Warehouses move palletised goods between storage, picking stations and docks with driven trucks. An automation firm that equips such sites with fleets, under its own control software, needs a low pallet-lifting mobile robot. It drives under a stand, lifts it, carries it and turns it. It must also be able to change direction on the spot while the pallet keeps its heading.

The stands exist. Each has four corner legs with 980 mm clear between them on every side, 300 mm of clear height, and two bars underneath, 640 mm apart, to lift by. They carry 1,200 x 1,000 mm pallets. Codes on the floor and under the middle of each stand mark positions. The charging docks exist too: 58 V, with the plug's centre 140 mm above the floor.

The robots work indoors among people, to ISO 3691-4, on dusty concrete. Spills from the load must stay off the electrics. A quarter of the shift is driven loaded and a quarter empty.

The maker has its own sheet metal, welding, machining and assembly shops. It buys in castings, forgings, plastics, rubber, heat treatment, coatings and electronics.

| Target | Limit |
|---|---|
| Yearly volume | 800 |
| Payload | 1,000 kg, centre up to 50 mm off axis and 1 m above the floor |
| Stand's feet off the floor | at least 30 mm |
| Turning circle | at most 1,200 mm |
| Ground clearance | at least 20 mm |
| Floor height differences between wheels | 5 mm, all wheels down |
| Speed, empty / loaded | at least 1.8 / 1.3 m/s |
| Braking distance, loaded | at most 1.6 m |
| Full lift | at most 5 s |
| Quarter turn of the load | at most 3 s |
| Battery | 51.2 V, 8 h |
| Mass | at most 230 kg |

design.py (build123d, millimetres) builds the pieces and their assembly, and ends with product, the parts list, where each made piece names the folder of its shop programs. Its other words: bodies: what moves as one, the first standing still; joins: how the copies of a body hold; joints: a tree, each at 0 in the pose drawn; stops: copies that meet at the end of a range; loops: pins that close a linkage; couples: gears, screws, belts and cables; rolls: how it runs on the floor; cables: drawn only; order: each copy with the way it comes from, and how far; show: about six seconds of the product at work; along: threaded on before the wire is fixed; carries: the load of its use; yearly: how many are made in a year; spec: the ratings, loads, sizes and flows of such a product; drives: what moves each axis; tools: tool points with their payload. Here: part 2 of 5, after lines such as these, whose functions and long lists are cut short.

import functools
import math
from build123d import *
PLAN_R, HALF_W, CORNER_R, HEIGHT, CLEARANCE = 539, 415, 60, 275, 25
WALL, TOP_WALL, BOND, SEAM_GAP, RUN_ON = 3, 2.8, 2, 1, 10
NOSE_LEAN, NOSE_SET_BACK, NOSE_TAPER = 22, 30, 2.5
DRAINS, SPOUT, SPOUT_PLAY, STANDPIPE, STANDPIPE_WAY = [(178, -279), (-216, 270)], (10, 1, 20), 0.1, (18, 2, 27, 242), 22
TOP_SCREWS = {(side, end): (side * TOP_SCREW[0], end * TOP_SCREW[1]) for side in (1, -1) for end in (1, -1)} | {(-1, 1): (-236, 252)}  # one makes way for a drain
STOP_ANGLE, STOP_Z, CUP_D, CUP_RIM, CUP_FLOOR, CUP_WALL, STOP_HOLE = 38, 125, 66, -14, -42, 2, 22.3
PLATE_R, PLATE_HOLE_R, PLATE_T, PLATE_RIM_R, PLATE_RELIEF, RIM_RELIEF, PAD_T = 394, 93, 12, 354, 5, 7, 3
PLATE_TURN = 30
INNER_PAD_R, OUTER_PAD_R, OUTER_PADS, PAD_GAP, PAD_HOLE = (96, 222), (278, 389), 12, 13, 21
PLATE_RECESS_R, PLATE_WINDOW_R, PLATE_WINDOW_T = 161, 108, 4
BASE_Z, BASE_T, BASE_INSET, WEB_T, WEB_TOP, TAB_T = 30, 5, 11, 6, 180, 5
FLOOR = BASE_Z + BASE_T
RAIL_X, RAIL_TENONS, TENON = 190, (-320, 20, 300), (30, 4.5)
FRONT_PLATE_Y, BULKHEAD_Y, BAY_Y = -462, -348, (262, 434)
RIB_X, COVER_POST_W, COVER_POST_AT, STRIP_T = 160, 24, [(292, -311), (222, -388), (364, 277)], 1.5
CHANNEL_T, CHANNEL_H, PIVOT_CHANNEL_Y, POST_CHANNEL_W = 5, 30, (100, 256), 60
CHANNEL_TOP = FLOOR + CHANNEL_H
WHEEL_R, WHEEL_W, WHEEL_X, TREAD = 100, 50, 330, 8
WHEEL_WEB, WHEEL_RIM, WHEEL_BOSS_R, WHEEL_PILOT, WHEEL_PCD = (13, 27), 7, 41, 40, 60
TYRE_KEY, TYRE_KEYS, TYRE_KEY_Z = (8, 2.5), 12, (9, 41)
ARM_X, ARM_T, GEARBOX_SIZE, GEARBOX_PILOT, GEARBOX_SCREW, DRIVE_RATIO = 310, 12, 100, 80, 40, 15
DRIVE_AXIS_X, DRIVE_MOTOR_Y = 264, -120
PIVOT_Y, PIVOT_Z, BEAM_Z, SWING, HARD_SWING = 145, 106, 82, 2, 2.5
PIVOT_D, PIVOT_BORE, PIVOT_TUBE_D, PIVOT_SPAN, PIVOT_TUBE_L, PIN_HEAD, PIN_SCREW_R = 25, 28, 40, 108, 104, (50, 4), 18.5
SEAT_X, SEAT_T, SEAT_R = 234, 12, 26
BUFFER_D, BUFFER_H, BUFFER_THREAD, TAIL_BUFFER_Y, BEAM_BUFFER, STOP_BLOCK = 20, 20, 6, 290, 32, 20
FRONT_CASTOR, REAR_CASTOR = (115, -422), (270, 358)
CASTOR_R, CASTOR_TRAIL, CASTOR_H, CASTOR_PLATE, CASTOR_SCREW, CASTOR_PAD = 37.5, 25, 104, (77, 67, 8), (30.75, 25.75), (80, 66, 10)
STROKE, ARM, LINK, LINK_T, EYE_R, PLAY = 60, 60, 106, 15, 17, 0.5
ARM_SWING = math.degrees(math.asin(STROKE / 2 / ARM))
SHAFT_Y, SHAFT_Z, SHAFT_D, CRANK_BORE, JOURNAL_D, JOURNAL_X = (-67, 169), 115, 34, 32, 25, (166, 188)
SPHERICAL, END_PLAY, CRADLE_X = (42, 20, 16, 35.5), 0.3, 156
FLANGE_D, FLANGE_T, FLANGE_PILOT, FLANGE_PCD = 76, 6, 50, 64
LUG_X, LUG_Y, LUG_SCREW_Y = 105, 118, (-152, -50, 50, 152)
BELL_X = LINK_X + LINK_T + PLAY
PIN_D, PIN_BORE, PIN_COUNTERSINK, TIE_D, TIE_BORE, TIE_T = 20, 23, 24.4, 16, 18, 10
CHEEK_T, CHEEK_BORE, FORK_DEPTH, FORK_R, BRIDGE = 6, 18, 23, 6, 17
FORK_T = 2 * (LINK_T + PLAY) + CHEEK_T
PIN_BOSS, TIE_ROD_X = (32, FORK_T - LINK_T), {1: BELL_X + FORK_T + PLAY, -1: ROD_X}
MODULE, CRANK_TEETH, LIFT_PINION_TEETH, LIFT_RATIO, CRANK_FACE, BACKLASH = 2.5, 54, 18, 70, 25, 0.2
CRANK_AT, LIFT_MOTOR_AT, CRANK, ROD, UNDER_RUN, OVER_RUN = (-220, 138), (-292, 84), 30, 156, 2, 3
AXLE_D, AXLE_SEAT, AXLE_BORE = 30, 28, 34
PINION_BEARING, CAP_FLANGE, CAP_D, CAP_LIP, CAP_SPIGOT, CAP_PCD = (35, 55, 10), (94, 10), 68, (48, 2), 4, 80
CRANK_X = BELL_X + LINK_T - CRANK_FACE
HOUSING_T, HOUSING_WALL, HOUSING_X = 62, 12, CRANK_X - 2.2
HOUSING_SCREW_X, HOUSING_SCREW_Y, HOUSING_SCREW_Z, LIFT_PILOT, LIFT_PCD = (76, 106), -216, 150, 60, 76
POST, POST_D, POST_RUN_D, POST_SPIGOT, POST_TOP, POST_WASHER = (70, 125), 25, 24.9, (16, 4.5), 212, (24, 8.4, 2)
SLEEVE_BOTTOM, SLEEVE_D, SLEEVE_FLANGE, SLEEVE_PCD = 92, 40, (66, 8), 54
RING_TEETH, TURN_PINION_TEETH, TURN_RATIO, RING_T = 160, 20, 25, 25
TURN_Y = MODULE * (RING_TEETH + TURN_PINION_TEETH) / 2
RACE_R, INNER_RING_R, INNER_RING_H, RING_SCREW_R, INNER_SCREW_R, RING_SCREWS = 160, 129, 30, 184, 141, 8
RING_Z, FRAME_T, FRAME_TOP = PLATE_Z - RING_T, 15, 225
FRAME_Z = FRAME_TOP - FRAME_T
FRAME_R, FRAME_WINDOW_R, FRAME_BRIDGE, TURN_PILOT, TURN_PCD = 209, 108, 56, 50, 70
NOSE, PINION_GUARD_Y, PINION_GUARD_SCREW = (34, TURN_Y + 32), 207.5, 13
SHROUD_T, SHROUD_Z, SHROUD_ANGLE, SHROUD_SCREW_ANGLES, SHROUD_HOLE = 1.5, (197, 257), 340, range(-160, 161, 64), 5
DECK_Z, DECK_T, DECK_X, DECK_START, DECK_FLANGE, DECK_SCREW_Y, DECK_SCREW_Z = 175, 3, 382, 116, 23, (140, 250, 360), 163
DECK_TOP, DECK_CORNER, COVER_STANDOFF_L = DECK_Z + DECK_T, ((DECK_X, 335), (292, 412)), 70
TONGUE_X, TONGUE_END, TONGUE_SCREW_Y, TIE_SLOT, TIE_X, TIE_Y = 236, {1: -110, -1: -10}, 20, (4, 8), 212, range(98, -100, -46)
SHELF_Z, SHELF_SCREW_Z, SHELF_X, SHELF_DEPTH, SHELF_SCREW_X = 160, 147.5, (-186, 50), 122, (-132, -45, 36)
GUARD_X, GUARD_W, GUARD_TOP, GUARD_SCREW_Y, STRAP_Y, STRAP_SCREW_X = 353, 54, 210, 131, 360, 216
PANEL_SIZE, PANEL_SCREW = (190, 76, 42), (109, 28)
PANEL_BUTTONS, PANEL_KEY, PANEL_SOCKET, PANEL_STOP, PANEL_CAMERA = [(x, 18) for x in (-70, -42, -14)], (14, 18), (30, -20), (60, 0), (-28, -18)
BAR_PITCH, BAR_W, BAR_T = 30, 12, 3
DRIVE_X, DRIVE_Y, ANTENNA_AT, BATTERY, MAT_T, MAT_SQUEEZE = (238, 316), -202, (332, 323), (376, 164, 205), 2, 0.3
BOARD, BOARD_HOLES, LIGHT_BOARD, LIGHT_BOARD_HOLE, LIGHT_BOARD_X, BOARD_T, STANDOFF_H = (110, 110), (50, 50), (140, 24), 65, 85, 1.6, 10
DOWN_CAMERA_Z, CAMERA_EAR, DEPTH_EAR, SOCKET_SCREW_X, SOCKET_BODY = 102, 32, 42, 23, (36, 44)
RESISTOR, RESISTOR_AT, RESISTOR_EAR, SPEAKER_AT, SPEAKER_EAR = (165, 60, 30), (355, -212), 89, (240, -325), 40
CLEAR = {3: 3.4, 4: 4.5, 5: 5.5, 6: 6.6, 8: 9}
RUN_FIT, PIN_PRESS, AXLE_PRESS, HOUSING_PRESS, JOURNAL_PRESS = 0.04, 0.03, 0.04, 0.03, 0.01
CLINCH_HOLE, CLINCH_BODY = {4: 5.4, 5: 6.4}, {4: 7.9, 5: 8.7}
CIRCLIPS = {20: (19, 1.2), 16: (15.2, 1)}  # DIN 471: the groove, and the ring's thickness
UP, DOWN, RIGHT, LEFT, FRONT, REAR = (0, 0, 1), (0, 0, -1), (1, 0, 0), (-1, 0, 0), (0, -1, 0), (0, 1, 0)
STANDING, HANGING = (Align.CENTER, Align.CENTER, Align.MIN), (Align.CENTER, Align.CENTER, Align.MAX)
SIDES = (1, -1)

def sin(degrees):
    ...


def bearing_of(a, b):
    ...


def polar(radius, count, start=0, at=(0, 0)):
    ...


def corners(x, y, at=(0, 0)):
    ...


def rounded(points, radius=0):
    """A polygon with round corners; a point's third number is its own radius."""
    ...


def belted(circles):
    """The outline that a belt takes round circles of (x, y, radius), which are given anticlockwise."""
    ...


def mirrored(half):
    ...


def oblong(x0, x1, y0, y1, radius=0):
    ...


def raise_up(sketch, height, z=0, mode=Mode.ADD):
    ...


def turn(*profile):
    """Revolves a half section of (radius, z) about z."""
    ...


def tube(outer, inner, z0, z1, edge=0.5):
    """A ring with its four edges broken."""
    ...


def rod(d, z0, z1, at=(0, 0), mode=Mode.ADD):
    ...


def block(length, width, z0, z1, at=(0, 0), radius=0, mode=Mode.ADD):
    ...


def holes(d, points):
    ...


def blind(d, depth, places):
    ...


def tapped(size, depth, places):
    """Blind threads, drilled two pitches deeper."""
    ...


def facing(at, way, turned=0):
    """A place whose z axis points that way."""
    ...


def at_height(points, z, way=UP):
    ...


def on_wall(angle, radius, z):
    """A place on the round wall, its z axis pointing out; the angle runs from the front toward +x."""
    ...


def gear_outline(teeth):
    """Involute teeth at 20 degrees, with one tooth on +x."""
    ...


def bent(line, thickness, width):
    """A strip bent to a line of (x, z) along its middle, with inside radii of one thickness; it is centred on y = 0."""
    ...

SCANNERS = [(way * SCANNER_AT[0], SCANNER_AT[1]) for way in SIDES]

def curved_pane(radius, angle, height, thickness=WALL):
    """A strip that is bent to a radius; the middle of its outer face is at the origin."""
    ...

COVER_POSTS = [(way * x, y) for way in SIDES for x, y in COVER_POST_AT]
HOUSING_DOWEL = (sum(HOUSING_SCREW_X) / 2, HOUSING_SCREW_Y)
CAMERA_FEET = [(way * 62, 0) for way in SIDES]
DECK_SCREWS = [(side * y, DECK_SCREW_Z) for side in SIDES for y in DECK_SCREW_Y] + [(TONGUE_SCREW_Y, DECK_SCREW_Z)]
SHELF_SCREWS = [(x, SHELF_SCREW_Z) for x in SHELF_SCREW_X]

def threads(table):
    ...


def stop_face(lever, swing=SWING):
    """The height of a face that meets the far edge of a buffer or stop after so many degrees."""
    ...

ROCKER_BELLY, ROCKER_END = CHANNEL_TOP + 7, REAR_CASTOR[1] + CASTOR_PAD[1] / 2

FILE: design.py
def make_rocker_tail():
    """Runs from the pivot tube over the middle of the castor's pad, so that the castor doesn't twist the arm."""
    boss, top, start = PIVOT_TUBE_D / 2 + 12, CASTOR_H + CASTOR_PAD[2], REAR_CASTOR[1] - CASTOR_PAD[1] / 2
    with BuildPart() as tail:
        raise_up(rounded([(PIVOT_Y - boss, PIVOT_Z - boss, 28), (PIVOT_Y + boss, PIVOT_Z - boss, 60), (start - 6, top, 10), (ROCKER_END, top), (ROCKER_END, top + 14, 4),
                          (start - 30, top + 32, 100), (PIVOT_Y - boss, PIVOT_Z + boss, 28)]), ARM_T)
        holes(PIVOT_TUBE_D + 0.3, [(PIVOT_Y, PIVOT_Z)])
    return tail.part


def make_castor_beam():
    heel, top, end = stop_face(BEAM_BUFFER + BUFFER_D / 2), CASTOR_H + CASTOR_PAD[2], FRONT_CASTOR[0] + CASTOR_PAD[0] / 2 - 5
    with BuildPart() as beam:
        raise_up(rounded(mirrored([(12, heel - 8, 12), (BEAM_BUFFER - 12, heel), (BEAM_BUFFER + 11, heel, 1), (BEAM_BUFFER + 11, 92, 20),
                                   (62, top, 10), (end, top), (end, top + 12, 4), (40, top + 28, 60)])), ARM_T)
        holes(PIVOT_TUBE_D + 0.3, [(0, BEAM_Z)])
    return beam.part


def make_castor_pad():
    with BuildPart() as pad:
        block(*CASTOR_PAD[:2], 0, CASTOR_PAD[2], radius=2)
        holes(8, corners(*CASTOR_SCREW))
    return pad.part


def make_pivot_tube():
    with BuildPart() as hub:
        tube(PIVOT_TUBE_D, PIVOT_BORE, 0, PIVOT_TUBE_L, 1)
    return hub.part


ROCKER_PIN_L, BEAM_PIN_L = PIVOT_SPAN + 2 * SEAT_T, PIVOT_SPAN + 2 * WEB_T


def pivot_pin(length):
    """A hardened pin; one screw through its head holds it in and keeps it from turning."""
    r, (head, high) = (PIVOT_D - RUN_FIT) / 2, PIN_HEAD
    with BuildPart() as pin:
        turn((0, -length), (r - 1, -length), (r, 1 - length), (r, 0), (head / 2, 0), (head / 2, high - 0.5), (head / 2 - 0.5, high), (0, high))
        holes(CLEAR[6], [(0, -PIN_SCREW_R)])
    return pin.part


def make_rocker_pin():
    return pivot_pin(ROCKER_PIN_L)


def make_beam_pin():
    return pivot_pin(BEAM_PIN_L)


def hub_section(stock=0):
    """The wheel's half section; with stock, as it is cast."""
    rim, inner, (z0, z1) = WHEEL_R - TREAD, WHEEL_R - TREAD - WHEEL_RIM, WHEEL_WEB
    bore, boss, middle = WHEEL_PILOT / 2 - stock, WHEEL_BOSS_R - stock, (z0 + z1) / 2
    return [(bore, z0 - stock), (boss, z0 - stock), (WHEEL_BOSS_R + 3, z0 + 3), (inner - 1, z0 + 3, 4), (inner, -stock), (rim + stock, -stock), *[(rim + 1.4 * stock, middle)] * bool(stock),
            (rim + stock, WHEEL_W + stock), (inner, WHEEL_W + stock), (inner - 1.5, z1 - 3, 4), (WHEEL_BOSS_R + 3, z1 - 3), (boss, z1 + stock), (bore, z1 + stock),
            *[(bore - 0.2 * stock, middle)] * bool(stock)]


RIM_KEYS = [on_wall(k * 360 / TYRE_KEYS, WHEEL_R - TREAD, z) for z in TYRE_KEY_Z for k in range(TYRE_KEYS)]


def rim_keys(mode):
    """Drilled holes with their points, or the studs that fill them."""
    key, deep = TYRE_KEY
    with BuildPart(mode=Mode.PRIVATE) as stud:
        turn((0, deep), (key / 2, deep), (key / 2, -deep), (0, -deep - 0.3 * key))
    with Locations(*RIM_KEYS):
        add(stud.part, mode=mode)


def make_wheel_hub():
    """The tyre flows into two rows of holes in the rim, which key it against torque and side scrub."""
    with BuildPart() as hub:
        turn(*hub_section())
        holes(CLEAR[8], polar(WHEEL_PCD / 2, 6))
        rim_keys(Mode.SUBTRACT)
    return hub.part


def make_tyre():
    # 93 Shore A polyurethane, bonded to the blasted and primed rim; it is moulded on, not cast
    inner = WHEEL_R - TREAD
    with BuildPart() as tyre:
        turn((inner, 0), (WHEEL_R - 0.5, 0, 3), (WHEEL_R, WHEEL_W / 2), (WHEEL_R - 0.5, WHEEL_W, 3), (inner, WHEEL_W))
        rim_keys(Mode.ADD)
    return tyre.part


# ======================================================================== Lift
def meet(a, ra, b, rb):
    """Where a circle about a meets one about b, left of the line from a to b."""
    gap = math.dist(a, b)
    return polar(ra, 1, bearing_of(a, b) + math.degrees(math.acos((gap**2 + ra**2 - rb**2) / (2 * gap * ra))), a)[0]


ARM_TIPS = [polar(ARM, 1, 180 + ARM_SWING, (y, SHAFT_Z))[0] for y in SHAFT_Y]
TIE_ENDS = [polar(ARM, 1, 90 + ARM_SWING, (y, SHAFT_Z))[0] for y in SHAFT_Y]
LUG_Z = ARM_TIPS[0][1] + math.sqrt(LINK**2 - (ARM_TIPS[0][0] + LUG_Y) ** 2)
LUG_PINS = [(-LUG_Y, LUG_Z), (LUG_Y, LUG_Z)]
CRANK_PIN = meet(CRANK_AT, CRANK, TIE_ENDS[0], ROD)
BELL_HUB_R, JOURNAL_LEAD = 27, 1.5


def make_lift_shaft():
    r, seat, journal = SHAFT_D / 2, CRANK_BORE / 2 - 0.1, (JOURNAL_D - RUN_FIT) / 2
    half = [(r, BELL_X), (seat, BELL_X), (seat, JOURNAL_X[0]), (journal, JOURNAL_X[0]), (journal, JOURNAL_X[1] - JOURNAL_LEAD), (journal - JOURNAL_LEAD, JOURNAL_X[1]), (0, JOURNAL_X[1])]
    with BuildPart() as shaft:
        turn(*half, *[(radius, -z) for radius, z in half[::-1]])
    return shaft.part


def pin_seats(places, depth=None):
    """Reamed through, and countersunk for the pin's head on the face where it goes in."""
    with Locations(*places):
        CounterSinkHole(PIN_D / 2, PIN_COUNTERSINK / 2, depth, counter_sink_angle=90)


def bell_crank_seats(way):
    """The tie rod's pin goes in from the inner face, the link's from the outer."""
    inner, outer = ((0, DOWN), (LINK_T, UP))[::way]
    return at_height([(ARM, 0)], *inner) + at_height([(0, ARM)], *outer)


BELL_HUB, BELL_EYES = (0, 0, BELL_HUB_R), [(ARM, 0, EYE_R), (0, ARM, EYE_R)]


def bell_crank(way):
    """Its arm along x takes the tie rod, its arm along y the link. Like every plate that a circlip holds, it is faced to thickness, within 0.1."""
    with BuildPart() as crank:
        raise_up(belted([BELL_HUB, *BELL_EYES]), LINK_T)
        holes(CRANK_BORE, [(0, 0)])
        pin_seats(bell_crank_seats(way))
    return crank.part


def make_right_bell_crank():
    return bell_crank(1)


def make_left_bell_crank():
    return bell_crank(-1)


def fork_outlines():
    """The drive crank's plate, and the head that stands on it."""
    corner = 8
    bridge = [(ARM + way * (EYE_R - corner), corner - FORK_DEPTH - BRIDGE, corner) for way in (-1, 1)]
    return belted([BELL_HUB, *bridge, *BELL_EYES]), belted([*bridge, BELL_EYES[0]])


def make_drive_crank():
    """The front right bell crank, through which the whole lift is driven. Its arm along x is a fork for the crank rod, bridged on the side away from the rod."""
    (plate, head), mouth, cheek = fork_outlines(), EYE_R + RUN_ON, FORK_T - CHEEK_T
    with BuildPart() as crank:
        raise_up(plate, LINK_T)
        raise_up(head, FORK_T)
        slot = rounded([(-FORK_DEPTH, LINK_T, FORK_R), (mouth, LINK_T), (mouth, cheek), (-FORK_DEPTH, cheek, FORK_R)])
        extrude(Plane.YZ.offset(ARM) * slot, amount=EYE_R + 1, both=True, mode=Mode.SUBTRACT)
        holes(CRANK_BORE, [(0, 0)])
        holes(CHEEK_BORE, [(ARM, 0)])
        pin_seats(bell_crank_seats(1), LINK_T + PLAY)
    return crank.part


def make_pin_boss():
    """Welded on the rear right bell crank, it carries the pin out to the tie rod."""
    return washer(PIN_BOSS[0], PIN_D, PIN_BOSS[1])


def link(length, bore=PIN_BORE, thickness=LINK_T):
    with BuildPart() as bar:
        with BuildSketch():
            with Locations((length / 2, 0)):
                SlotCenterToCenter(length, 2 * EYE_R)
        extrude(amount=thickness)
        holes(bore, [(0, 0), (length, 0)])
    return bar.part


def make_lift_link():
    return link(LINK)


def make_tie_rod():
    return link(SHAFT_Y[1] - SHAFT_Y[0], TIE_BORE, TIE_T)


def make_crank_rod():
    return link(ROD)


# Each pin's length in its host, and the journal and the link that it carries outside
PINS = {"Link pin": (LINK_T, PIN_D, LINK_T), "Crank pin": (CRANK_FACE, PIN_D, LINK_T),
        "Tie pin": (LINK_T, TIE_D, TIE_T), "Boss pin": (FORK_T, TIE_D, TIE_T), "Long link pin": (FORK_T, TIE_D, TIE_T)}


def pin_steps(piece):
    """A pin's ground diameters from the head on, and where each ends; the host's outer face is at 0. The long pin is pressed into both cheeks of the fork,
    with shims beside the crank rod, which runs on it between them."""
    length, d, _ = PINS[piece]
    fork = [(PIN_D + PIN_PRESS, LINK_T - length), (PIN_D - RUN_FIT, -CHEEK_T - 0.3), (CHEEK_BORE + PIN_PRESS, 0)]
    return (fork if piece == "Long link pin" else [(PIN_D + PIN_PRESS, 0)]) + [(d - RUN_FIT, pin_groove(piece)[2] + d / 8)]


def pin_groove(piece):
    """The circlip groove's diameter and sides: the link has 0.7 of end play."""
    _, d, link_t = PINS[piece]
    return CIRCLIPS[d][0], link_t + PLAY + 0.2, link_t + PLAY + 0.3 + CIRCLIPS[d][1]


def pin_section(piece):
    """Pressed in from behind until its sunk head seats; with a circlip beyond the link, it can't creep out either way. Each step has a lead-in."""
    length, steps, sunk, (groove, z0, z1) = PINS[piece][0], pin_steps(piece), PIN_COUNTERSINK / 2, pin_groove(piece)
    seat, r, end = steps[0][0] / 2, steps[-1][0] / 2, steps[-1][1]
    section = [(0, 0.1 - length), (sunk - 0.5, 0.1 - length), (sunk - 0.5, 0.5 - length), (seat, sunk - seat - length)]
    for (d, z), (on, _) in zip(steps, steps[1:]):
        section += [(d / 2, z - 0.5), *[(d / 2 - 0.3, z)] * (d - on > 1), (on / 2, z)]
    return section + [(r, z0), (groove / 2, z0), (groove / 2, z1), (r, z1), (r, end - 0.6), (r - 0.6, end), (0, end)]


def sunk_pin(piece):
    with BuildPart() as pin:
        turn(*pin_section(piece))
    return pin.part


def make_link_pin():
    return sunk_pin("Link pin")


def make_long_link_pin():
    return sunk_pin("Long link pin")


def make_crank_pin():
    return sunk_pin("Crank pin")


def make_tie_pin():
    return sunk_pin("Tie pin")


def make_boss_pin():
    return sunk_pin("Boss pin")


SPHERE_X = JOURNAL_X[0] + END_PLAY + SPHERICAL[1] / 2
BEARING_REACH, BEARING_WAY = RAIL_X + WEB_T - SPHERE_X + SPHERICAL[2] / 2, 36


def make_shaft_bearing():
    """A flanged housing that reaches through the rail to a lift shaft's journal; its spherical bearing takes up the welded rail's lean.
    The bearing is pressed in, and lies between this shoulder and the shaft's."""
    bore, pilot, out, way, shoulder = (SPHERICAL[0] - HOUSING_PRESS) / 2, (FLANGE_PILOT - RUN_FIT) / 2, FLANGE_D / 2, BEARING_WAY / 2, SPHERICAL[2] - BEARING_REACH
    with BuildPart() as housing:
        turn((bore, 0.5 - BEARING_REACH), (bore + 0.5, -BEARING_REACH), (pilot - 1, -BEARING_REACH), (pilot, 1 - BEARING_REACH), (pilot, 0), (out, 0),
             (out, FLANGE_T - 0.5), (out - 0.5, FLANGE_T), (way, FLANGE_T), (way, shoulder), (bore, shoulder))
        holes(CLEAR[6], polar(FLANGE_PCD / 2, 4))
    return housing.part


LIFT_SCREWS, LIFT_COUNTERBORE, GEARBOX_ROOM = polar(LIFT_PCD / 2, 4, 0, LIFT_MOTOR_AT), (11, 6.5), 49
CAP_TURN, CAP_HOLES = bearing_of(LIFT_MOTOR_AT, CRANK_AT), polar(CAP_PCD / 2, 4)[1:]
CAP_SCREWS = polar(CAP_PCD / 2, 4, CAP_TURN, LIFT_MOTOR_AT)[1:]
HOUSING_THREADS = [facing(at, way) for x in HOUSING_SCREW_X
                   for at, way in (((HOUSING_SCREW_Y, FLOOR, x - HOUSING_X), FRONT), ((BULKHEAD_Y + WEB_T, HOUSING_SCREW_Z, x - HOUSING_X), LEFT))]
HOUSING_DOWEL_SEAT, DOWEL_PROUD = facing((HOUSING_DOWEL[1], FLOOR, HOUSING_DOWEL[0] - HOUSING_X), FRONT), 4.5


def housing_outline():
    front, rear, top = BULKHEAD_Y + WEB_T, CRANK_AT[0] + 30, CRANK_AT[1] + 30
    return rounded([(front, FLOOR, 2), (rear, FLOOR, 2), (rear, top, 28), (front, top, 2)])


def housing_recess():
    """The room for the lift's gearbox, open to the front and the floor."""
    room = GEARBOX_ROOM
    return Pos(*LIFT_MOTOR_AT) * rounded([(-2 * room, -2 * room), (room, -2 * room), (room, room, room), (-2 * room, room)])


def make_crank_housing():
    """Drawn in y and z, with its gear face at z = 0; it holds the lift's gearbox and the crank's bushes at their centre distance."""
    with BuildPart() as housing:
        raise_up(housing_outline(), HOUSING_T, -HOUSING_T)
        raise_up(housing_recess(), HOUSING_T - HOUSING_WALL, -HOUSING_T, Mode.SUBTRACT)
        holes(AXLE_BORE, [CRANK_AT])
        holes(LIFT_PILOT, [LIFT_MOTOR_AT])
        holes(CLEAR[6], LIFT_SCREWS)
        blind(*LIFT_COUNTERBORE, LIFT_SCREWS)
        holes(6, CAP_SCREWS)
        tapped(8, 18, HOUSING_THREADS)
        blind(DOWEL_D, DOWEL_L, [HOUSING_DOWEL_SEAT])
    return housing.part


PINION_BEARING_X = CRANK_X + CRANK_FACE + 2
CAP_SEAT = PINION_BEARING_X - HOUSING_X
CAP_H, CAP_BITE = CAP_SEAT + PINION_BEARING[2] + 0.8 + CAP_LIP[1], (math.dist(LIFT_MOTOR_AT, CRANK_AT), MODULE * CRANK_TEETH / 2 + 4.5)


def make_pinion_cap():
    """Stands in the gearbox's pilot bore and holds the pinion's outer bearing; it is bitten away on +x for the crank wheel."""
    bore, spigot, body, (flange, thick), (lip, lip_t) = PINION_BEARING[1] / 2, (LIFT_PILOT - RUN_FIT) / 2, CAP_D / 2, CAP_FLANGE, CAP_LIP
    with BuildPart() as cap:
        turn((bore + 0.5, -CAP_SPIGOT), (spigot - 0.5, -CAP_SPIGOT), (spigot, 0.5 - CAP_SPIGOT), (spigot, 0), (flange / 2, 0), (flange / 2, thick), (body, thick),
             (body, CAP_H - 1), (body - 1, CAP_H), (lip / 2, CAP_H), (lip / 2, CAP_H - lip_t), (bore, CAP_H - lip_t), (bore, 0.5 - CAP_SPIGOT))
        rod(2 * CAP_BITE[1], -CAP_SPIGOT, CAP_SEAT, (CAP_BITE[0], 0), Mode.SUBTRACT)
        holes(CLEAR[6], CAP_HOLES)
    return cap.part


CRANK_PIN_SEAT = at_height([(CRANK, 0)], 0, DOWN)


def make_crank_wheel():
    with BuildPart() as wheel:
        raise_up(gear_outline(CRANK_TEETH), CRANK_FACE)
        holes(AXLE_SEAT, [(0, 0)])
        pin_seats(CRANK_PIN_SEAT)
    return wheel.part


AXLE_GROOVE = HOUSING_T + 4.4


def axle_section():
    seat, r, end = (AXLE_SEAT + AXLE_PRESS) / 2, (AXLE_D - RUN_FIT) / 2, -AXLE_GROOVE - 5
    return [(0, end), (r - 1, end), (r, end + 1), (r, -AXLE_GROOVE - 1.6), (14.3, -AXLE_GROOVE - 1.6), (14.3, -AXLE_GROOVE), (r, -AXLE_GROOVE), (r, 0), (seat, 0),
            (seat, CRANK_FACE - 1.5), (seat - 1, CRANK_FACE - 0.5), (0, CRANK_FACE - 0.5)]


def make_crank_axle():
    with BuildPart() as axle:
        turn(*axle_section())
    return axle.part


# Teeth, hub length, face, bore, keyway width and its depth from the axis (DIN 6885), recess for the end washer, and the outer bearing's journal
LIFT_PINION = (LIFT_PINION_TEETH, 8, CRANK_FACE + 2, 22, 6, 13.8, 0, PINION_BEARING[2] + 1)
TURN_PINION = (TURN_PINION_TEETH, RING_Z - FRAME_Z - 6, RING_T - 2, 16, 5, 10.3, 10, 0)
PINION_HUB_D, PINION_SHOULDER_D, END_WASHER = 36, 38, (28, 3)


def pinion_end(teeth, hub, face, bore, key, key_to, recess, journal):
    """Where the end washer bears."""
    return hub + face + journal - recess


def pinion(teeth, hub, face, bore, key, key_to, recess, journal):
    top = hub + face + journal
    with BuildPart() as gear:
        raise_up(gear_outline(teeth), face, hub)
        rod(PINION_HUB_D, 0, hub)
        if journal:
            rod(PINION_SHOULDER_D, hub + face, top - PINION_BEARING[2])
            rod(PINION_BEARING[0] + JOURNAL_PRESS, hub + face, top)
            chamfer(gear.edges().group_by(Axis.Z)[-1], 0.5)
        holes(bore, [(0, 0)])
        block(key_to, key, 0, top, (key_to / 2, 0), mode=Mode.SUBTRACT)
        if recess:
            blind(END_WASHER[0] + 2, recess, [(0, 0, top)])
    return gear.part


def make_lift_pinion():
    return pinion(*LIFT_PINION)


def make_turn_pinion():
    return pinion(*TURN_PINION)


def washer(outer, inner, thickness):
    with BuildPart() as disc:
        rod(outer, 0, thickness)
        holes(inner, [(0, 0)])
    return disc.part


def make_end_washer():
    return washer(END_WASHER[0], CLEAR[6], END_WASHER[1])


def make_stop_washer():
    """On each post's top, out of the crank's reach: it keeps the frame on its posts. A switch sees the tie pin near each end, and the encoder counts the rest."""
    return washer(32, CLEAR[8], TAB_T)


POST_THREADS, REST_PIPE = [(8, 20, facing((0, 0, -POST_SPIGOT[1]), DOWN)), (8, 16, Pos(0, 0, POST_TOP - FLOOR))], (33.7, 4)
POST_SEAT_H, COLLAR_H = CHANNEL_H + 2, SLEEVE_BOTTOM - UNDER_RUN - CHANNEL_TOP


def make_guide_post():
    """It stands square by two holes that are reamed in line: its spigot's in the base plate, and its full size's in the channel."""
    spigot, deep, seat, run, top = (POST_SPIGOT[0] - RUN_FIT / 2) / 2, POST_SPIGOT[1], POST_D / 2, POST_RUN_D / 2, POST_TOP - FLOOR
    with BuildPart() as post:
        turn((0, -deep), (spigot - 0.5, -deep), (spigot, 0.5 - deep), (spigot, 0), (seat - 0.5, 0), (seat, 0.5), (seat, POST_SEAT_H), (run, POST_SEAT_H),
             (run, top - 1), (run - 1, top), (0, top))
        for size, depth, place in POST_THREADS:
            tapped(size, depth, [place])
    return post.part


def make_rest_collar():
    """A length of pipe, out of the crank's reach: the frame rests on it while the links are off."""
    return washer(REST_PIPE[0], REST_PIPE[0] - 2 * REST_PIPE[1], COLLAR_H)


SLEEVE_END, SLEEVE_STOP, SLEEVE_PILOT, SLEEVE_WAY = SLEEVE_BOTTOM - FRAME_Z, POST_TOP - STROKE - OVER_RUN - FRAME_Z, 5, 34


def make_guide_sleeve():
    """Hangs under the lift frame, with two bushes on a post; the step in its bore meets the stop washer."""
    r, bore, (flange, thick) = SLEEVE_D / 2, PIVOT_BORE / 2, SLEEVE_FLANGE
    with BuildPart() as sleeve:
        turn((bore, SLEEVE_END + 0.5), (bore + 0.5, SLEEVE_END), (r - 0.5, SLEEVE_END), (r, SLEEVE_END + 0.5), (r, -thick), (flange / 2, -thick), (flange / 2, 0), (r - RUN_FIT / 2, 0),
             (r - RUN_FIT / 2, SLEEVE_PILOT - 0.5), (r - 0.52, SLEEVE_PILOT), (SLEEVE_WAY / 2, SLEEVE_PILOT), (SLEEVE_WAY / 2, SLEEVE_STOP), (bore, SLEEVE_STOP))
        holes(CLEAR[6], polar(SLEEVE_PCD / 2, 4))
    return sleeve.part


LUG_THREADS = [facing((y, FRAME_Z, LINK_T / 2), REAR) for y in LUG_SCREW_Y]
LUG_SEATS = at_height(LUG_PINS, 0, DOWN)


def make_lug_bar():
    end = LUG_SCREW_Y[-1] + 12
    with BuildPart() as bar:
        raise_up(rounded(mirrored([(end, FRAME_Z), (end, FRAME_Z - 26, 6), (LUG_Y + 16, LUG_Z - 19, 12), (LUG_Y - 24, LUG_Z - 19, 20), (LUG_Y - 50, FRAME_Z - 26, 20)])), LINK_T)
        pin_seats(LUG_SEATS)
        tapped(8, 16, LUG_THREADS)
    return bar.part


SLEEVE_SCREWS = [p for at in corners(*POST) for p in polar(SLEEVE_PCD / 2, 4, 0, at)]
LUG_SCREWS = [(way * (LUG_X + LINK_T / 2), y) for way in SIDES for y in LUG_SCREW_Y]
TURN_SCREWS = polar(TURN_PCD / 2, 4, 45, (0, TURN_Y))
INNER_SCREWS, INNER_DOWELS = polar(INNER_SCREW_R, RING_SCREWS), polar(INNER_SCREW_R, 2, 22.5)
UP_CAMERA_SCREWS = [(way * CAMERA_EAR, 0) for way in SIDES]
PLATE_SCREWS, PLATE_DOWELS = polar(RING_SCREW_R, RING_SCREWS, PLATE_TURN + 22.5), polar(RING_SCREW_R, 2, PLATE_TURN)
HOME_FLAG, SHROUD_SCREW_Z = PLATE_SCREWS[5], FRAME_Z + FRAME_T / 2  # a tall screw head under the ring is the turntable's home mark
SHROUD_THREADS = [on_wall(angle, FRAME_R, FRAME_T / 2) for angle in SHROUD_SCREW_ANGLES]
PINION_GUARD_THREADS = [facing((way * NOSE[0], TURN_Y + side * PINION_GUARD_SCREW, FRAME_T / 2), (way, 0, 0)) for way in SIDES for side in SIDES]
DOWEL_D, DOWEL_L, LUG_COUNTERBORE, TURN_COUNTERBORE = 6, 16, (15, 8.5), (10, 5.5)
# Two dowels are pressed into each ring of the slewing bearing. Frame and plate take the first in a reamed hole and the second in a slot of the same width
DOWEL_WAY, DOWEL_SLOT_L, FRAME_SLOT_DEPTH = DOWEL_D + 0.05, 8, DOWEL_L / 2 + 1


def dowel_slot(dowels):
    """It points at the first dowel: its flanks clock the ring, and its length takes up the scatter of the dowels' distance."""
    with BuildSketch(mode=Mode.PRIVATE) as slot, Locations(dowels[1]):
        SlotOverall(DOWEL_SLOT_L, DOWEL_WAY, bearing_of(*dowels))
    return slot.sketch


def make_lift_frame():
    with BuildPart() as frame:
        with BuildSketch():
            Circle(FRAME_R)
            add(oblong(-NOSE[0], NOSE[0], 0, NOSE[1], 4))
            with BuildSketch(mode=Mode.SUBTRACT) as window:
                Circle(FRAME_WINDOW_R)
                Rectangle(3 * FRAME_WINDOW_R, FRAME_BRIDGE, mode=Mode.SUBTRACT)
                fillet(window.vertices(), 10)
        extrude(amount=FRAME_T, dir=UP)
        holes(SLEEVE_D, corners(*POST))
        holes(TURN_PILOT, [(0, TURN_Y)])
        holes(DOWEL_WAY, INNER_DOWELS[:1])
        raise_up(dowel_slot(INNER_DOWELS), FRAME_SLOT_DEPTH, FRAME_T - FRAME_SLOT_DEPTH, Mode.SUBTRACT)
        threads({8: INNER_SCREWS, 6: SLEEVE_SCREWS, 4: UP_CAMERA_SCREWS, 12: [HOME_FLAG]})
        tapped(4, 8, PINION_GUARD_THREADS + SHROUD_THREADS)
        with Locations((0, 0, FRAME_T)):
            with Locations(*LUG_SCREWS):
                CounterBoreHole(CLEAR[8] / 2, LUG_COUNTERBORE[0] / 2, LUG_COUNTERBORE[1])
            with Locations(*TURN_SCREWS):
                CounterBoreHole(CLEAR[5] / 2, TURN_COUNTERBORE[0] / 2, TURN_COUNTERBORE[1])
    return frame.part


# Width, depth and height of the guard, and its screws' places from the open end and the middle
SHROUD_H, SHROUD_SCREW_DROP = SHROUD_Z[1] - SHROUD_Z[0], sum(SHROUD_Z) / 2 - SHROUD_SCREW_Z
PINION_GUARD = (2 * (NOSE[0] + SHROUD_T), NOSE[1] + SHROUD_T - PINION_GUARD_Y, SHROUD_H)
PINION_GUARD_HOLES = [(TURN_Y + side * PINION_GUARD_SCREW - PINION_GUARD_Y, SHROUD_SCREW_DROP) for side in SIDES]


def make_pinion_guard():
    """Closes the ring guard round the turntable's pinion."""
    (width, depth, height), half = PINION_GUARD, SHROUD_T / 2
    with BuildPart() as guard:
        bent(mirrored([(width / 2 - half, 0), (width / 2 - half, depth - half)]), SHROUD_T, height)
        blind(CLEAR[4], SHROUD_T, [facing((way * width / 2, y, z), (way, 0, 0)) for way in SIDES for z, y in PINION_GUARD_HOLES])
    return guard.part


RING_GUARD = (FRAME_R + SHROUD_T, SHROUD_ANGLE, SHROUD_H, SHROUD_T)


def make_ring_guard():
    """Rises with the lift frame and doesn't turn. It fills the top cover's opening at every height, so that hands and dirt reach neither the teeth nor the lift.
    Its screws draw it round the frame's cut edge; their wide holes take up that edge's tolerance."""
    radius = RING_GUARD[0]
    with BuildPart() as guard:
        add(curved_pane(*RING_GUARD))
        blind(SHROUD_HOLE, 2 * SHROUD_T, [Pos(0, -SHROUD_SCREW_DROP, -radius) * Rot(0, angle, 0) * Pos(0, 0, radius) for angle in SHROUD_SCREW_ANGLES])
    return guard.part


def sector(radii, angle, gap, radius):
    """A piece of a ring from +x on through angle, drawn back by half a gap on both sides."""
    with BuildSketch(mode=Mode.PRIVATE) as shape:
        Circle(radii[1])
        Circle(radii[0], mode=Mode.SUBTRACT)
        apex = polar(gap / 2 / sin(angle / 2), 1, angle / 2)[0]
        add(rounded([apex, *(polar(2 * radii[1], 1, a, apex)[0] for a in (0, angle))]), mode=Mode.INTERSECT)
        fillet(shape.vertices(), radius)
    return shape.sketch


def make_lift_plate():
    """Solid from the bearing to the rim: 1000 kg on two bars 640 apart bend it by 1.6 and 80 MPa, and 125 MPa in a stop.
    To hoist the robot, four of its screws are changed for long M8 eye bolts."""
    with BuildPart() as plate:
        turn((PLATE_HOLE_R, PLATE_RELIEF), (PLATE_RECESS_R, PLATE_RELIEF), (PLATE_RECESS_R, 0), (PLATE_RIM_R, 0), (PLATE_RIM_R, RIM_RELIEF), (PLATE_R, RIM_RELIEF),
             (PLATE_R, PLATE_T), (PLATE_HOLE_R, PLATE_T))
        holes(DOWEL_WAY, PLATE_DOWELS[:1])
        raise_up(dowel_slot(PLATE_DOWELS), PLATE_T, mode=Mode.SUBTRACT)
        with Locations(*[(*p, PLATE_T) for p in PLATE_SCREWS]):
            CounterSinkHole(CLEAR[8] / 2, 17.92 / 2, counter_sink_angle=90)
    return plate.part


def make_plate_window():
    """Glued under the plate's hole, it keeps dirt and fingers out of the gears; the upper camera looks through it."""
    with BuildPart() as window:
        rod(2 * PLATE_WINDOW_R, 0, PLATE_WINDOW_T)
    return window.part


def make_inner_pad():
    with BuildPart() as pad:
        raise_up(sector(INNER_PAD_R, 90, PAD_GAP, 8), PAD_T)
        holes(PAD_HOLE, polar(RING_SCREW_R, RING_SCREWS, 22.5)[:2])  # they pass the heads of the plate's screws
    return pad.part


def make_outer_pad():
    with BuildPart() as pad:
        raise_up(sector(OUTER_PAD_R, 360 / OUTER_PADS, PAD_GAP, 16), PAD_T)
    return pad.part

# ======================================================================== Decks and brackets
# The main current runs back along the power deck through short copper bars: block, Contactor-2, Contactor-1, fuse. A fourth joins Contactor-3 to the fuse.
BLOCK_AT, BLOCK_PLUS, CONTACTOR_TERMINAL, CHARGE_X = (260, 133), (36, 8), 12, 252
MAIN_X, BAR_STEP = BLOCK_AT[0] + BLOCK_PLUS[0], BAR_PITCH + 2 * CONTACTOR_TERMINAL
BAR_Y = [BLOCK_AT[1] + BLOCK_PLUS[1] + BAR_PITCH / 2 + k * BAR_STEP for k in range(3)]
BARS, CONTACTOR_Y = [(MAIN_X, y) for y in BAR_Y] + [(CHARGE_X, BAR_Y[2])], [y + BAR_STEP / 2 for y in BAR_Y[:2]]
# What stands on each deck, the shelf and the floor: piece, x, y, and its turn if it has one; and where each piece's two screws are.
DECK_UNITS = {
    **{(way, -1): [*[("Servo drive", way * x, DRIVE_Y) for x in DRIVE_X], ("Laser scanner", *at, way * 90)] for way, at in zip(SIDES, SCANNERS)},
    (1, 1): [("Contactor", MAIN_X, CONTACTOR_Y[1]), ("Contactor", MAIN_X, CONTACTOR_Y[0]), ("Contactor", CHARGE_X, CONTACTOR_Y[1]),
             ("Main fuse", 276, BAR_Y[2] + BAR_PITCH / 2), ("Precharge resistor", 352, CONTACTOR_Y[0]), ("Distribution block", *BLOCK_AT), ("Antenna", *ANTENNA_AT, 180)],
    (-1, 1): [("Antenna", -ANTENNA_AT[0], ANTENNA_AT[1], 180)]}
SHELF_UNITS = [("Computer", -108, -278), ("Converter", 10, -278)]
FLOOR_UNITS = [("Safety controller", -360, -214), ("Laser scanner", 0, 481, 180), ("Cover socket", -386, 282), ("Braking contactor", -135, -205)]
UNIT_SCREWS = {"Servo drive": (28, 54), "Antenna": (11, 0), "Laser scanner": (22, 22), "Contactor": (14, 16), "Main fuse": (34, 0), "Precharge resistor": (18, 0),
               "Distribution block": (42, 0), "Computer": (62, 42), "Converter": (26, 44), "Safety controller": (14, 64), "Cover socket": (0, 16), "Braking contactor": (16, 22)}
BOARD_AT = (-300, 206)
# The control board's plugs: down its inner edge, down its outer edge, and along its front.
BOARD_PLUGS = {name: (x, -36 + 24 * k) for x, names in ((46, "safety computer battery button"), (-46, "supply home lights")) for k, name in enumerate(names.split())}
BOARD_PLUGS |= {"down": (-28, -46), "up": (-12, -46), "drives": (14, -46)}
LIGHT_PLUGS = {"in": (-25, -7), "out": (25, -7)}


def unit_place(x, y, turned=0):
    return Pos(x, y) * Rot(0, 0, turned)


def unit_screws(units):
    return [tuple((unit_place(*at) * Pos(way * UNIT_SCREWS[name][0], way * UNIT_SCREWS[name][1])).position)[:2] for name, *at in units for way in SIDES]


def clinch_points(side, end):
    return [(side * GUARD_X, end * GUARD_SCREW_Y)] + [(side * STRAP_SCREW_X, STRAP_Y)] * (end > 0)


def deck_outline(side, end, start):
    """The rear decks have a tongue that runs forward along the rail, the left one as far as the lift's switches; the cables are tied down on it."""
    (x0, y0), (x1, y1) = DECK_CORNER
    back = NOSE_SET_BACK * (end > 0)
    tongue = [(start, TONGUE_END[side], 0), (TONGUE_X, TONGUE_END[side], 6), (TONGUE_X, DECK_START, 10)] if end > 0 else [(start, DECK_START, 0)]
    points = [*tongue, (x0, DECK_START, 6), (x0, y0 - back, 20), (x1, y1 - back, 20), (start, y1 - back, 0)]
    return rounded([(side * x, end * y, r) for x, y, r in points])


def deck_screws(end):
    return [p for p in DECK_SCREWS if p[0] * end > 0]


def deck(side, end):
    """An aluminium shelf on a rail's outside, which also takes the drives' heat; its underside is at z = 0."""
    web = RAIL_X + WEB_T
    with BuildPart() as strip:
        bent([(side * (web + DECK_T / 2), DECK_T - DECK_FLANGE), (side * (web + DECK_T / 2), DECK_T / 2), (side * DECK_X, DECK_T / 2)], DECK_T, 2 * PLAN_R)
    with BuildPart() as shelf:
        add(strip.part)
        raise_up(deck_outline(side, end, web), 2 * DECK_FLANGE, -DECK_FLANGE, Mode.INTERSECT)
        blind(CLEAR[5], DECK_T, [facing((side * (web + DECK_T), y, z - DECK_Z), (side, 0, 0)) for y, z in deck_screws(end)])
        holes(CLEAR[4], unit_screws(DECK_UNITS[side, end]))
        holes(CLEAR[5], [TOP_SCREWS[side, end]])
        holes(CLINCH_HOLE[5], clinch_points(side, end))
        for at in (p for p in COVER_POSTS if p[0] * side > 0 and p[1] * end > 0):
            block(WEB_T + 2, COVER_POST_W + 2, 0, DECK_T, at, mode=Mode.SUBTRACT)
        if end > 0:
            for y in (y for y in TIE_Y if y > TONGUE_END[side]):
                block(*TIE_SLOT, 0, DECK_T, (side * TIE_X, y), 1, Mode.SUBTRACT)
        if (side, end) == (-1, 1):
            holes(CLEAR[3], corners(*BOARD_HOLES, BOARD_AT))
            holes(STANDPIPE_WAY, DRAINS[1:])
    return shelf.part


def make_right_drive_deck():
    return deck(1, -1)


def make_left_drive_deck():
    return deck(-1, -1)


def make_power_deck():
    return deck(1, 1)


def make_control_deck():
    return deck(-1, 1)


SHELF_PLACE = Pos(sum(SHELF_X) / 2, BULKHEAD_Y + WEB_T, SHELF_Z) * Rot(0, 0, 90)


def make_computer_shelf():
    with BuildPart() as shelf:
        bent([(DECK_T / 2, DECK_T - DECK_FLANGE), (DECK_T / 2, DECK_T / 2), (SHELF_DEPTH, DECK_T / 2)], DECK_T, SHELF_X[1] - SHELF_X[0])
        blind(CLINCH_HOLE[5], DECK_T, [facing((DECK_T, sum(SHELF_X) / 2 - x, z - SHELF_Z), RIGHT) for x, z in SHELF_SCREWS])
        holes(CLEAR[4], [(y - BULKHEAD_Y - WEB_T, sum(SHELF_X) / 2 - x) for x, y in unit_screws(SHELF_UNITS)])
    return shelf.part


# Hat sections: width over the legs, height, width over the feet, length, thickness
GUARD = (2 * DECK_START + 4, GUARD_TOP - DECK_TOP, 2 * GUARD_SCREW_Y + 14, GUARD_W, 1.5)
STRAP = (2 * RAIL_X + 24, FLOOR + MAT_T - MAT_SQUEEZE + BATTERY[2] + 2 - DECK_TOP, 2 * STRAP_SCREW_X + 18, 36, 2)
CAMERA_BRACKET = (98, DOWN_CAMERA_Z + 2 - FLOOR, 144, 44, 2)
SWITCH_PANEL = (PANEL_SIZE[0], PANEL_SIZE[2], 2 * PANEL_SCREW[0] + 18, PANEL_SIZE[1], 2)
PANEL_HOLES = [(16.2, *p) for p in (*PANEL_BUTTONS, PANEL_KEY)] + [(12.2, *PANEL_SOCKET), (STOP_HOLE, *PANEL_STOP), (16, *PANEL_CAMERA)]
PANEL_NUTS = [(PANEL_CAMERA[0] + way * DEPTH_EAR, PANEL_CAMERA[1]) for way in SIDES]


def hat(width, height, feet, length, thickness):
    leg, half = (width - thickness) / 2, thickness / 2
    bent(mirrored([(feet / 2, half), (leg, half), (leg, height - half)]), thickness, length)


def make_wheel_guard():
    with BuildPart() as guard:
        hat(*GUARD)
        holes(CLEAR[5], [(way * GUARD_SCREW_Y, 0) for way in SIDES])
    return guard.part


def make_battery_strap():
    with BuildPart() as strap:
        hat(*STRAP)
        holes(CLEAR[5] + 0.5, [(way * STRAP_SCREW_X, 0) for way in SIDES])
    return strap.part


def make_camera_bracket():
    with BuildPart() as bracket:
        hat(*CAMERA_BRACKET)
        holes(CLEAR[5], CAMERA_FEET)
        holes(CLINCH_HOLE[4], UP_CAMERA_SCREWS)
    return bracket.part


def make_switch_panel():
    """Holds the on-off, reset and wheel release buttons, the lowering key, the service socket, the rear stop button and a depth camera."""
    with BuildPart() as panel:
        hat(*SWITCH_PANEL)
        holes(CLEAR[5], corners(*PANEL_SCREW))
        holes(CLINCH_HOLE[4], PANEL_NUTS)
        for d, x, y in PANEL_HOLES:
            holes(d, [(x, y)])
    return panel.part


def make_bus_bar():
    with BuildPart() as bar:
        block(BAR_W, BAR_PITCH + BAR_W, 0, BAR_T, radius=3)
        holes(CLEAR[5], [(0, way * BAR_PITCH / 2) for way in SIDES])
    return bar.part


def make_battery_mat():
    with BuildPart() as mat:
        block(*BATTERY[:2], 0, MAT_T, radius=10)
    return mat.part


def make_control_board():
    with BuildPart() as board:
        block(*BOARD, 0, BOARD_T, radius=3)
        holes(3.2, corners(*BOARD_HOLES))
    return board.part


def make_light_board():
    with BuildPart() as board:
        block(*LIGHT_BOARD, 0, BOARD_T, radius=2)
        holes(3.2, [(way * LIGHT_BOARD_HOLE, 0) for way in SIDES])
    return board.part


# ======================================================================== Bought: gearmotors and castors
# Servo motors: flange, shaft, and where the stator, the spring brake and the encoder end. The flange is at z = 0 and the plugs face +y.
SERVO_750, SERVO_400 = (80, 19, 100, 135, 160), (60, 14, 80, 110, 130)
SHAFT_PLAY, PLUG_H = 0.06, 12


def servo_body(size, z0, z1):
    with BuildSketch(Plane.XY.offset(z0), mode=Mode.PRIVATE) as section:
        Rectangle(size, size)
        chamfer(section.vertices(), size / 7)
    extrude(section.sketch, amount=z1 - z0, dir=UP)


def servo_plug(size, x, z, width=16):
    with Locations((x, size / 2 + PLUG_H / 2 - 1, z)):
        Box(width, PLUG_H + 2, 20)


def servo_stator(size, shaft, stator, *_):
    with BuildPart() as case:
        block(size, size, 0, 10, radius=6)
        servo_body(size, 10, stator)
        servo_plug(size, -size / 5, stator - 14)
        rod(size / 2 + 1.5, 16, stator - 12, mode=Mode.SUBTRACT)
        holes(shaft + SHAFT_PLAY, [(0, 0)])
    return case.part


def servo_brake(size, shaft, stator, brake, _, own_plug=True):
    with BuildPart() as case:
        servo_body(size, stator, brake)
        if own_plug:
            servo_plug(size, 0, (stator + brake) / 2, 10)
        rod(shaft + SHAFT_PLAY, stator, brake, mode=Mode.SUBTRACT)
    return case.part


def servo_encoder(size, shaft, _, brake, end):
    with BuildPart() as cap:
        servo_body(size, brake, end)
        chamfer(cap.edges().group_by(Axis.Z)[-1], 3)
        servo_plug(size, size / 5, brake + 10)
        rod(shaft + 1, brake, end - 6, mode=Mode.SUBTRACT)
    return cap.part


def servo_rotor(size, shaft, stator, brake, end, reach):
    with BuildPart() as rotor:
        rod(shaft, -reach, end - 8)
        rod(size / 2, 16.1, stator - 12.1)
    return rotor.part


def output_shaft(shoulder, pinion_sizes):
    """A keyed shaft end, tapped for the pinion's end screw."""
    (bore, key, key_to), end = pinion_sizes[3:6], shoulder + pinion_end(*pinion_sizes) - 0.5
    rod(bore - 0.02, shoulder, end)
    extrude(Plane.YZ * Pos(0, (shoulder + end) / 2) * rounded(corners(key / 2 - 0.01, (end - shoulder) / 2 - 3), key / 2 - 0.1), amount=key_to - 0.3, dir=RIGHT)
    blind(6, 16, [(0, 0, end)])
    return end


DRIVE_AXIS_Z, DRIVE_FLANGE_Z = DRIVE_AXIS_X - ARM_X, WHEEL_X + WHEEL_WEB[0] - ARM_X
LIFT_GEARBOX_L, LIFT_SHOULDER = 122, CRANK_X - 1 - LIFT_PINION[1] - (HOUSING_X - HOUSING_WALL)
TURN_AXIS_Z, TURN_MOTOR_Y, TURN_SHOULDER = -44, -75, 6


def make_drive_gearbox():
    """A planetary stage and a bevel stage; the output turns about z, and the motor lies along -x."""
    with BuildPart() as case:
        block(GEARBOX_SIZE, GEARBOX_SIZE, 2 * DRIVE_AXIS_Z, 0, radius=8)
        rod(GEARBOX_PILOT - RUN_FIT, 0, 6)
        with Locations(facing((DRIVE_MOTOR_Y, 0, DRIVE_AXIS_Z), RIGHT)):
            Box(80, 80, 24, align=STANDING)
            Cylinder(39, 70, align=STANDING)
            Cylinder((SERVO_750[1] + SHAFT_PLAY) / 2, -DRIVE_MOTOR_Y, align=STANDING, mode=Mode.SUBTRACT)
        rod(60 + SHAFT_PLAY, -80.05, 6, mode=Mode.SUBTRACT)
        rod(70 + SHAFT_PLAY, -80.05, -63.95, mode=Mode.SUBTRACT)
        blind(8, 18, corners(GEARBOX_SCREW, GEARBOX_SCREW))
    return case.part


def make_drive_output():
    with BuildPart() as shaft:
        turn((0, -80), (35, -80), (35, -64), (30, -64), (30, ARM_T + 1), (39, ARM_T + 1), (39, DRIVE_FLANGE_Z), ((WHEEL_PILOT - RUN_FIT) / 2, DRIVE_FLANGE_Z),
             ((WHEEL_PILOT - RUN_FIT) / 2, DRIVE_FLANGE_Z + 11), (WHEEL_PILOT / 2 - 1, DRIVE_FLANGE_Z + 12), (0, DRIVE_FLANGE_Z + 12))
        blind(8, 18, [(*p, DRIVE_FLANGE_Z) for p in polar(WHEEL_PCD / 2, 6)])
    return shaft.part


def make_lift_gearbox():
    with BuildPart() as case:
        rod(88, 22 - LIFT_GEARBOX_L, 0)
        block(80, 80, -LIFT_GEARBOX_L, 22 - LIFT_GEARBOX_L, radius=6)
        rod(LIFT_PILOT - RUN_FIT, 0, 4)
        rod(SERVO_750[1] + SHAFT_PLAY, -LIFT_GEARBOX_L, 0, mode=Mode.SUBTRACT)
        rod(30 + SHAFT_PLAY, -50, 4, mode=Mode.SUBTRACT)
        rod(56 + SHAFT_PLAY, -50.05, -29.95, mode=Mode.SUBTRACT)
        blind(6, 12, polar(LIFT_PCD / 2, 4))
    return case.part


def make_lift_output():
    with BuildPart() as shaft:
        rod(56, -50, -30)
        rod(30, -30, LIFT_SHOULDER)
        rod(SERVO_750[1] + SHAFT_PLAY, -50, -36, mode=Mode.SUBTRACT)
        output_shaft(LIFT_SHOULDER, LIFT_PINION)
    return shaft.part


def make_turn_gearbox():
    """The output turns about z, and the motor lies along -y."""
    with BuildPart() as case:
        block(60, 60, TURN_AXIS_Z - 30, 0, radius=4)
        rod(TURN_PILOT - RUN_FIT, 0, 3)
        with Locations(facing((0, TURN_MOTOR_Y, TURN_AXIS_Z), REAR)):
            Box(60, 60, 14, align=STANDING)
            Cylinder(28, 46, align=STANDING)
            Cylinder((SERVO_400[1] + SHAFT_PLAY) / 2, -TURN_MOTOR_Y, align=STANDING, mode=Mode.SUBTRACT)
        rod(22 + SHAFT_PLAY, -66, 3, mode=Mode.SUBTRACT)
        rod(40 + SHAFT_PLAY, -66.05, -55.95, mode=Mode.SUBTRACT)
        blind(5, 12, polar(TURN_PCD / 2, 4, 45))
    return case.part


def make_turn_output():
    with BuildPart() as shaft:
        rod(40, -66, -56)
        rod(22, -56, TURN_SHOULDER)
        output_shaft(TURN_SHOULDER, TURN_PINION)
    return shaft.part


CASTOR_RACE_Z, CASTOR_TREAD, CASTOR_BLADE = 88, 20, 11.8


def make_castor_plate():
    with BuildPart() as plate:
        block(*CASTOR_PLATE[:2], CASTOR_H - CASTOR_PLATE[2], CASTOR_H, radius=6)
        rod(62, CASTOR_RACE_Z, CASTOR_H - CASTOR_PLATE[2])
        rod(24 + SHAFT_PLAY, CASTOR_RACE_Z, CASTOR_H - 5, mode=Mode.SUBTRACT)
        rod(32, CASTOR_H - 7.05, CASTOR_H - 2, mode=Mode.SUBTRACT)
        blind(CLEAR[8], CASTOR_PLATE[2], at_height(corners(*CASTOR_SCREW), CASTOR_H))
    return plate.part


def make_castor_fork():
    """One blade between twin wheels, under a thrust race."""
    out = CASTOR_BLADE / 2 + CASTOR_TREAD + 0.2
    with BuildPart() as fork:
        rod(64, CASTOR_RACE_Z - 8, CASTOR_RACE_Z)
        rod(24, CASTOR_RACE_Z, CASTOR_H - 7)
        rod(31, CASTOR_H - 7, CASTOR_H - 3)
        blade = [(26, CASTOR_RACE_Z - 8), (-28, CASTOR_RACE_Z - 8), (-CASTOR_TRAIL - 16, CASTOR_R - 14, 10), (14 - CASTOR_TRAIL, CASTOR_R - 14, 12)]
        extrude(Plane.YZ * rounded(blade), amount=CASTOR_BLADE / 2, both=True)
        for way in SIDES:
            with Locations(facing((way * out, -CASTOR_TRAIL, CASTOR_R), (way, 0, 0))):
                Cylinder(6, out, align=HANGING)
                Cylinder(9, 1, align=STANDING)
    return fork.part


def make_castor_wheel():
    with BuildPart() as wheel:
        turn((6 + SHAFT_PLAY / 2, 0), (CASTOR_R, 0, 4), (CASTOR_R, CASTOR_TREAD, 4), (6 + SHAFT_PLAY / 2, CASTOR_TREAD))
    return wheel.part


def rubber_buffer(d):
    with BuildPart() as buffer:
        rod(d, 0, BUFFER_H)
        rod(6, 0, BUFFER_THREAD, mode=Mode.SUBTRACT)
    return buffer.part


# Cased units: length, width and height. Their keyed plugs and studs are drawn as small cubes, given by their centres.
UNITS = {"Servo drive": (74, 125, 30), "Contactor": (42, 44, 32), "Main fuse": (86, 30, 32), "Precharge resistor": (48, 18, 16), "Distribution block": (100, 32, 32),
         "Computer": (150, 105, 40), "Converter": (66, 105, 34), "Safety controller": (45, 148, 85), "Cover socket": (20, 44, 16), "Braking contactor": (45, 58, 57)}
RIBBED, TERMINALS = ("Servo drive", "Computer", "Converter"), {"Contactor": "a b", "Main fuse": "charge out", "Distribution block": "plus"}
PLUG = 10


def on_top(unit, names, xs, ys=(0,)):
    return dict(zip(names.split(), [(x, y, UNITS[unit][2] + PLUG / 2) for y in ys for x in xs]))


PLUGS = {"Servo drive": on_top("Servo drive", "motor resistor encoder in supply out", (-16, 0, 16), (45, -45)) | on_top("Servo drive", "safe_in safe_out", (-16, 16), (-33,)),
         "Contactor": on_top("Contactor", "a b", (0,), (CONTACTOR_TERMINAL, -CONTACTOR_TERMINAL)) | on_top("Contactor", "coil precharge", (-14, 14)),
         "Main fuse": on_top("Main fuse", "in charge logic out", (-38, -24, -4, 20)), "Precharge resistor": on_top("Precharge resistor", "lead", (0,)),
         "Distribution block": on_top("Distribution block", "minus 3 charge plus", (-BLOCK_PLUS[0], -18, 12, BLOCK_PLUS[0]), BLOCK_PLUS[1:])
         | on_top("Distribution block", "4 logic", (-10, 24), (-BLOCK_PLUS[1],)) | {"1": (-42, -21, PLUG / 2), "2": (-31, -21, PLUG / 2)},
         "Computer": on_top("Computer", "left_scanner antenna1 dock floor antenna2 speaker can rear_scanner rear load right_scanner supply", range(-55, 56, 22), (-38, 38)),
         "Converter": on_top("Converter", "minus plus", (-16, 16), (-38,)) | on_top("Converter", "computer safety board", (-20, 0, 20), (38,)),
         "Safety controller": on_top("Safety controller", "lift_brake short_coil left_brake right_brake front_bumper left_stop left_scanner right_stop drives right_scanner "
                                                          "supply rear_scanner rear_bumper first_coil service second_coil buttons rear_stop bus key", (-12, 12), range(-63, 64, 14)),
         "Braking contactor": on_top("Braking contactor", "motor drive", (-12, 12), (-18,)) | on_top("Braking contactor", "coil", (0,), (18,)),
         "Cover socket": on_top("Cover socket", "front rear", (0,), (-12, 12)),
         "Laser scanner": {"data": (33, 34, 12), "fields": (-33, 34, 12)}, "Antenna": {"lead": (0, 13, 5)}, "Code camera": {"lead": (0, -22, 10)},
         "Speaker": {"lead": (0, 35, 15)}, "Brake resistor": {"lead": (70, 0, RESISTOR[2] + PLUG / 2)}}


def terminals(piece):
    """The tops of the posts that are tapped M5 for a bar or a cable's lug."""
    return [(x, y, z + PLUG / 2) for x, y, z in (PLUGS[piece][name] for name in TERMINALS.get(piece, "").split())]


def sockets(piece):
    for x, y, z in PLUGS[piece].values():
        block(PLUG, PLUG, z - PLUG / 2, z + PLUG / 2, (x, y), 2)


def cased(name):
    length, width, height = UNITS[name]
    with BuildPart() as case:
        block(length, width, 0, height, radius=3)
        chamfer(case.edges().group_by(Axis.Z)[-1], 1)
        sockets(name)
        if name in TERMINALS:
            blind(5, 8, terminals(name))
        if name in RIBBED:
            with Locations((0, 0, height)), GridLocations(6, 0, int(length // 6) - 2, 1):
                Box(3, 54, 8, mode=Mode.SUBTRACT)
        blind(4, 8, [facing((*p, 0), DOWN) for p in unit_screws([(name, 0, 0)])])
    return case.part


def make_laser_scanner():
    """It looks toward -y, in a plane 47 above its foot; its plugs sit in its rear corners."""
    with BuildPart() as scanner:
        raise_up(rounded(mirrored([(40, -40, 32), (40, 28, 3), (29, 28), (29, 40, 3)])), 32)
        turn((0, 32), (36, 32), (32, 62), (34, 62), (34, 75, 4), (0, 75))
        sockets("Laser scanner")
        blind(4, 8, [facing((*p, 0), DOWN) for p in unit_screws([("Laser scanner", 0, 0)])])
    return scanner.part


def make_antenna():
    with BuildPart() as antenna:
        block(32, 18, 0, 10, radius=6)
        turn((0, 10), (8, 10), (7, 70, 5), (0, 70))
        sockets("Antenna")
        blind(4, 8, [facing((*p, 0), DOWN) for p in unit_screws([("Antenna", 0, 0)])])
    return antenna.part


EAR_T = 3


def eared(length, width, height, ear):
    """A case on a foot with two holes on x."""
    block(2 * ear + 10, min(width, 20), 0, EAR_T, radius=4)
    block(length, width, 0, height, radius=4)
    holes(CLEAR[4], [(way * ear, 0) for way in SIDES])


def make_code_camera():
    with BuildPart() as camera:
        eared(50, 44, 20, CAMERA_EAR)
        turn((0, 20), (19, 20), (19, 28), (15, 28), (8, 24), (0, 24))
        sockets("Code camera")
    return camera.part


def make_depth_camera():
    with BuildPart() as camera:
        eared(72, 24, 22, DEPTH_EAR)
        blind(10, 1.5, [(x, 0, 22) for x in (-22, 0, 22)])
    return camera.part


def make_speaker():
    with BuildPart() as speaker:
        eared(62, 62, 30, SPEAKER_EAR)
        rod(48, 0, 3, mode=Mode.SUBTRACT)
        sockets("Speaker")
    return speaker.part


def make_brake_resistor():
    with BuildPart() as resistor:
        eared(*RESISTOR, RESISTOR_EAR)
        with Locations(*[(0, way * y, RESISTOR[2]) for way in SIDES for y in (10, 16, 22)]):
            Box(RESISTOR[0] + 2, 3, 10, mode=Mode.SUBTRACT)
        sockets("Brake resistor")
    return resistor.part


BATTERY_PLUGS = {"minus": (-52, 178), "plus": (-28, 178), "bus": (52, 178)}
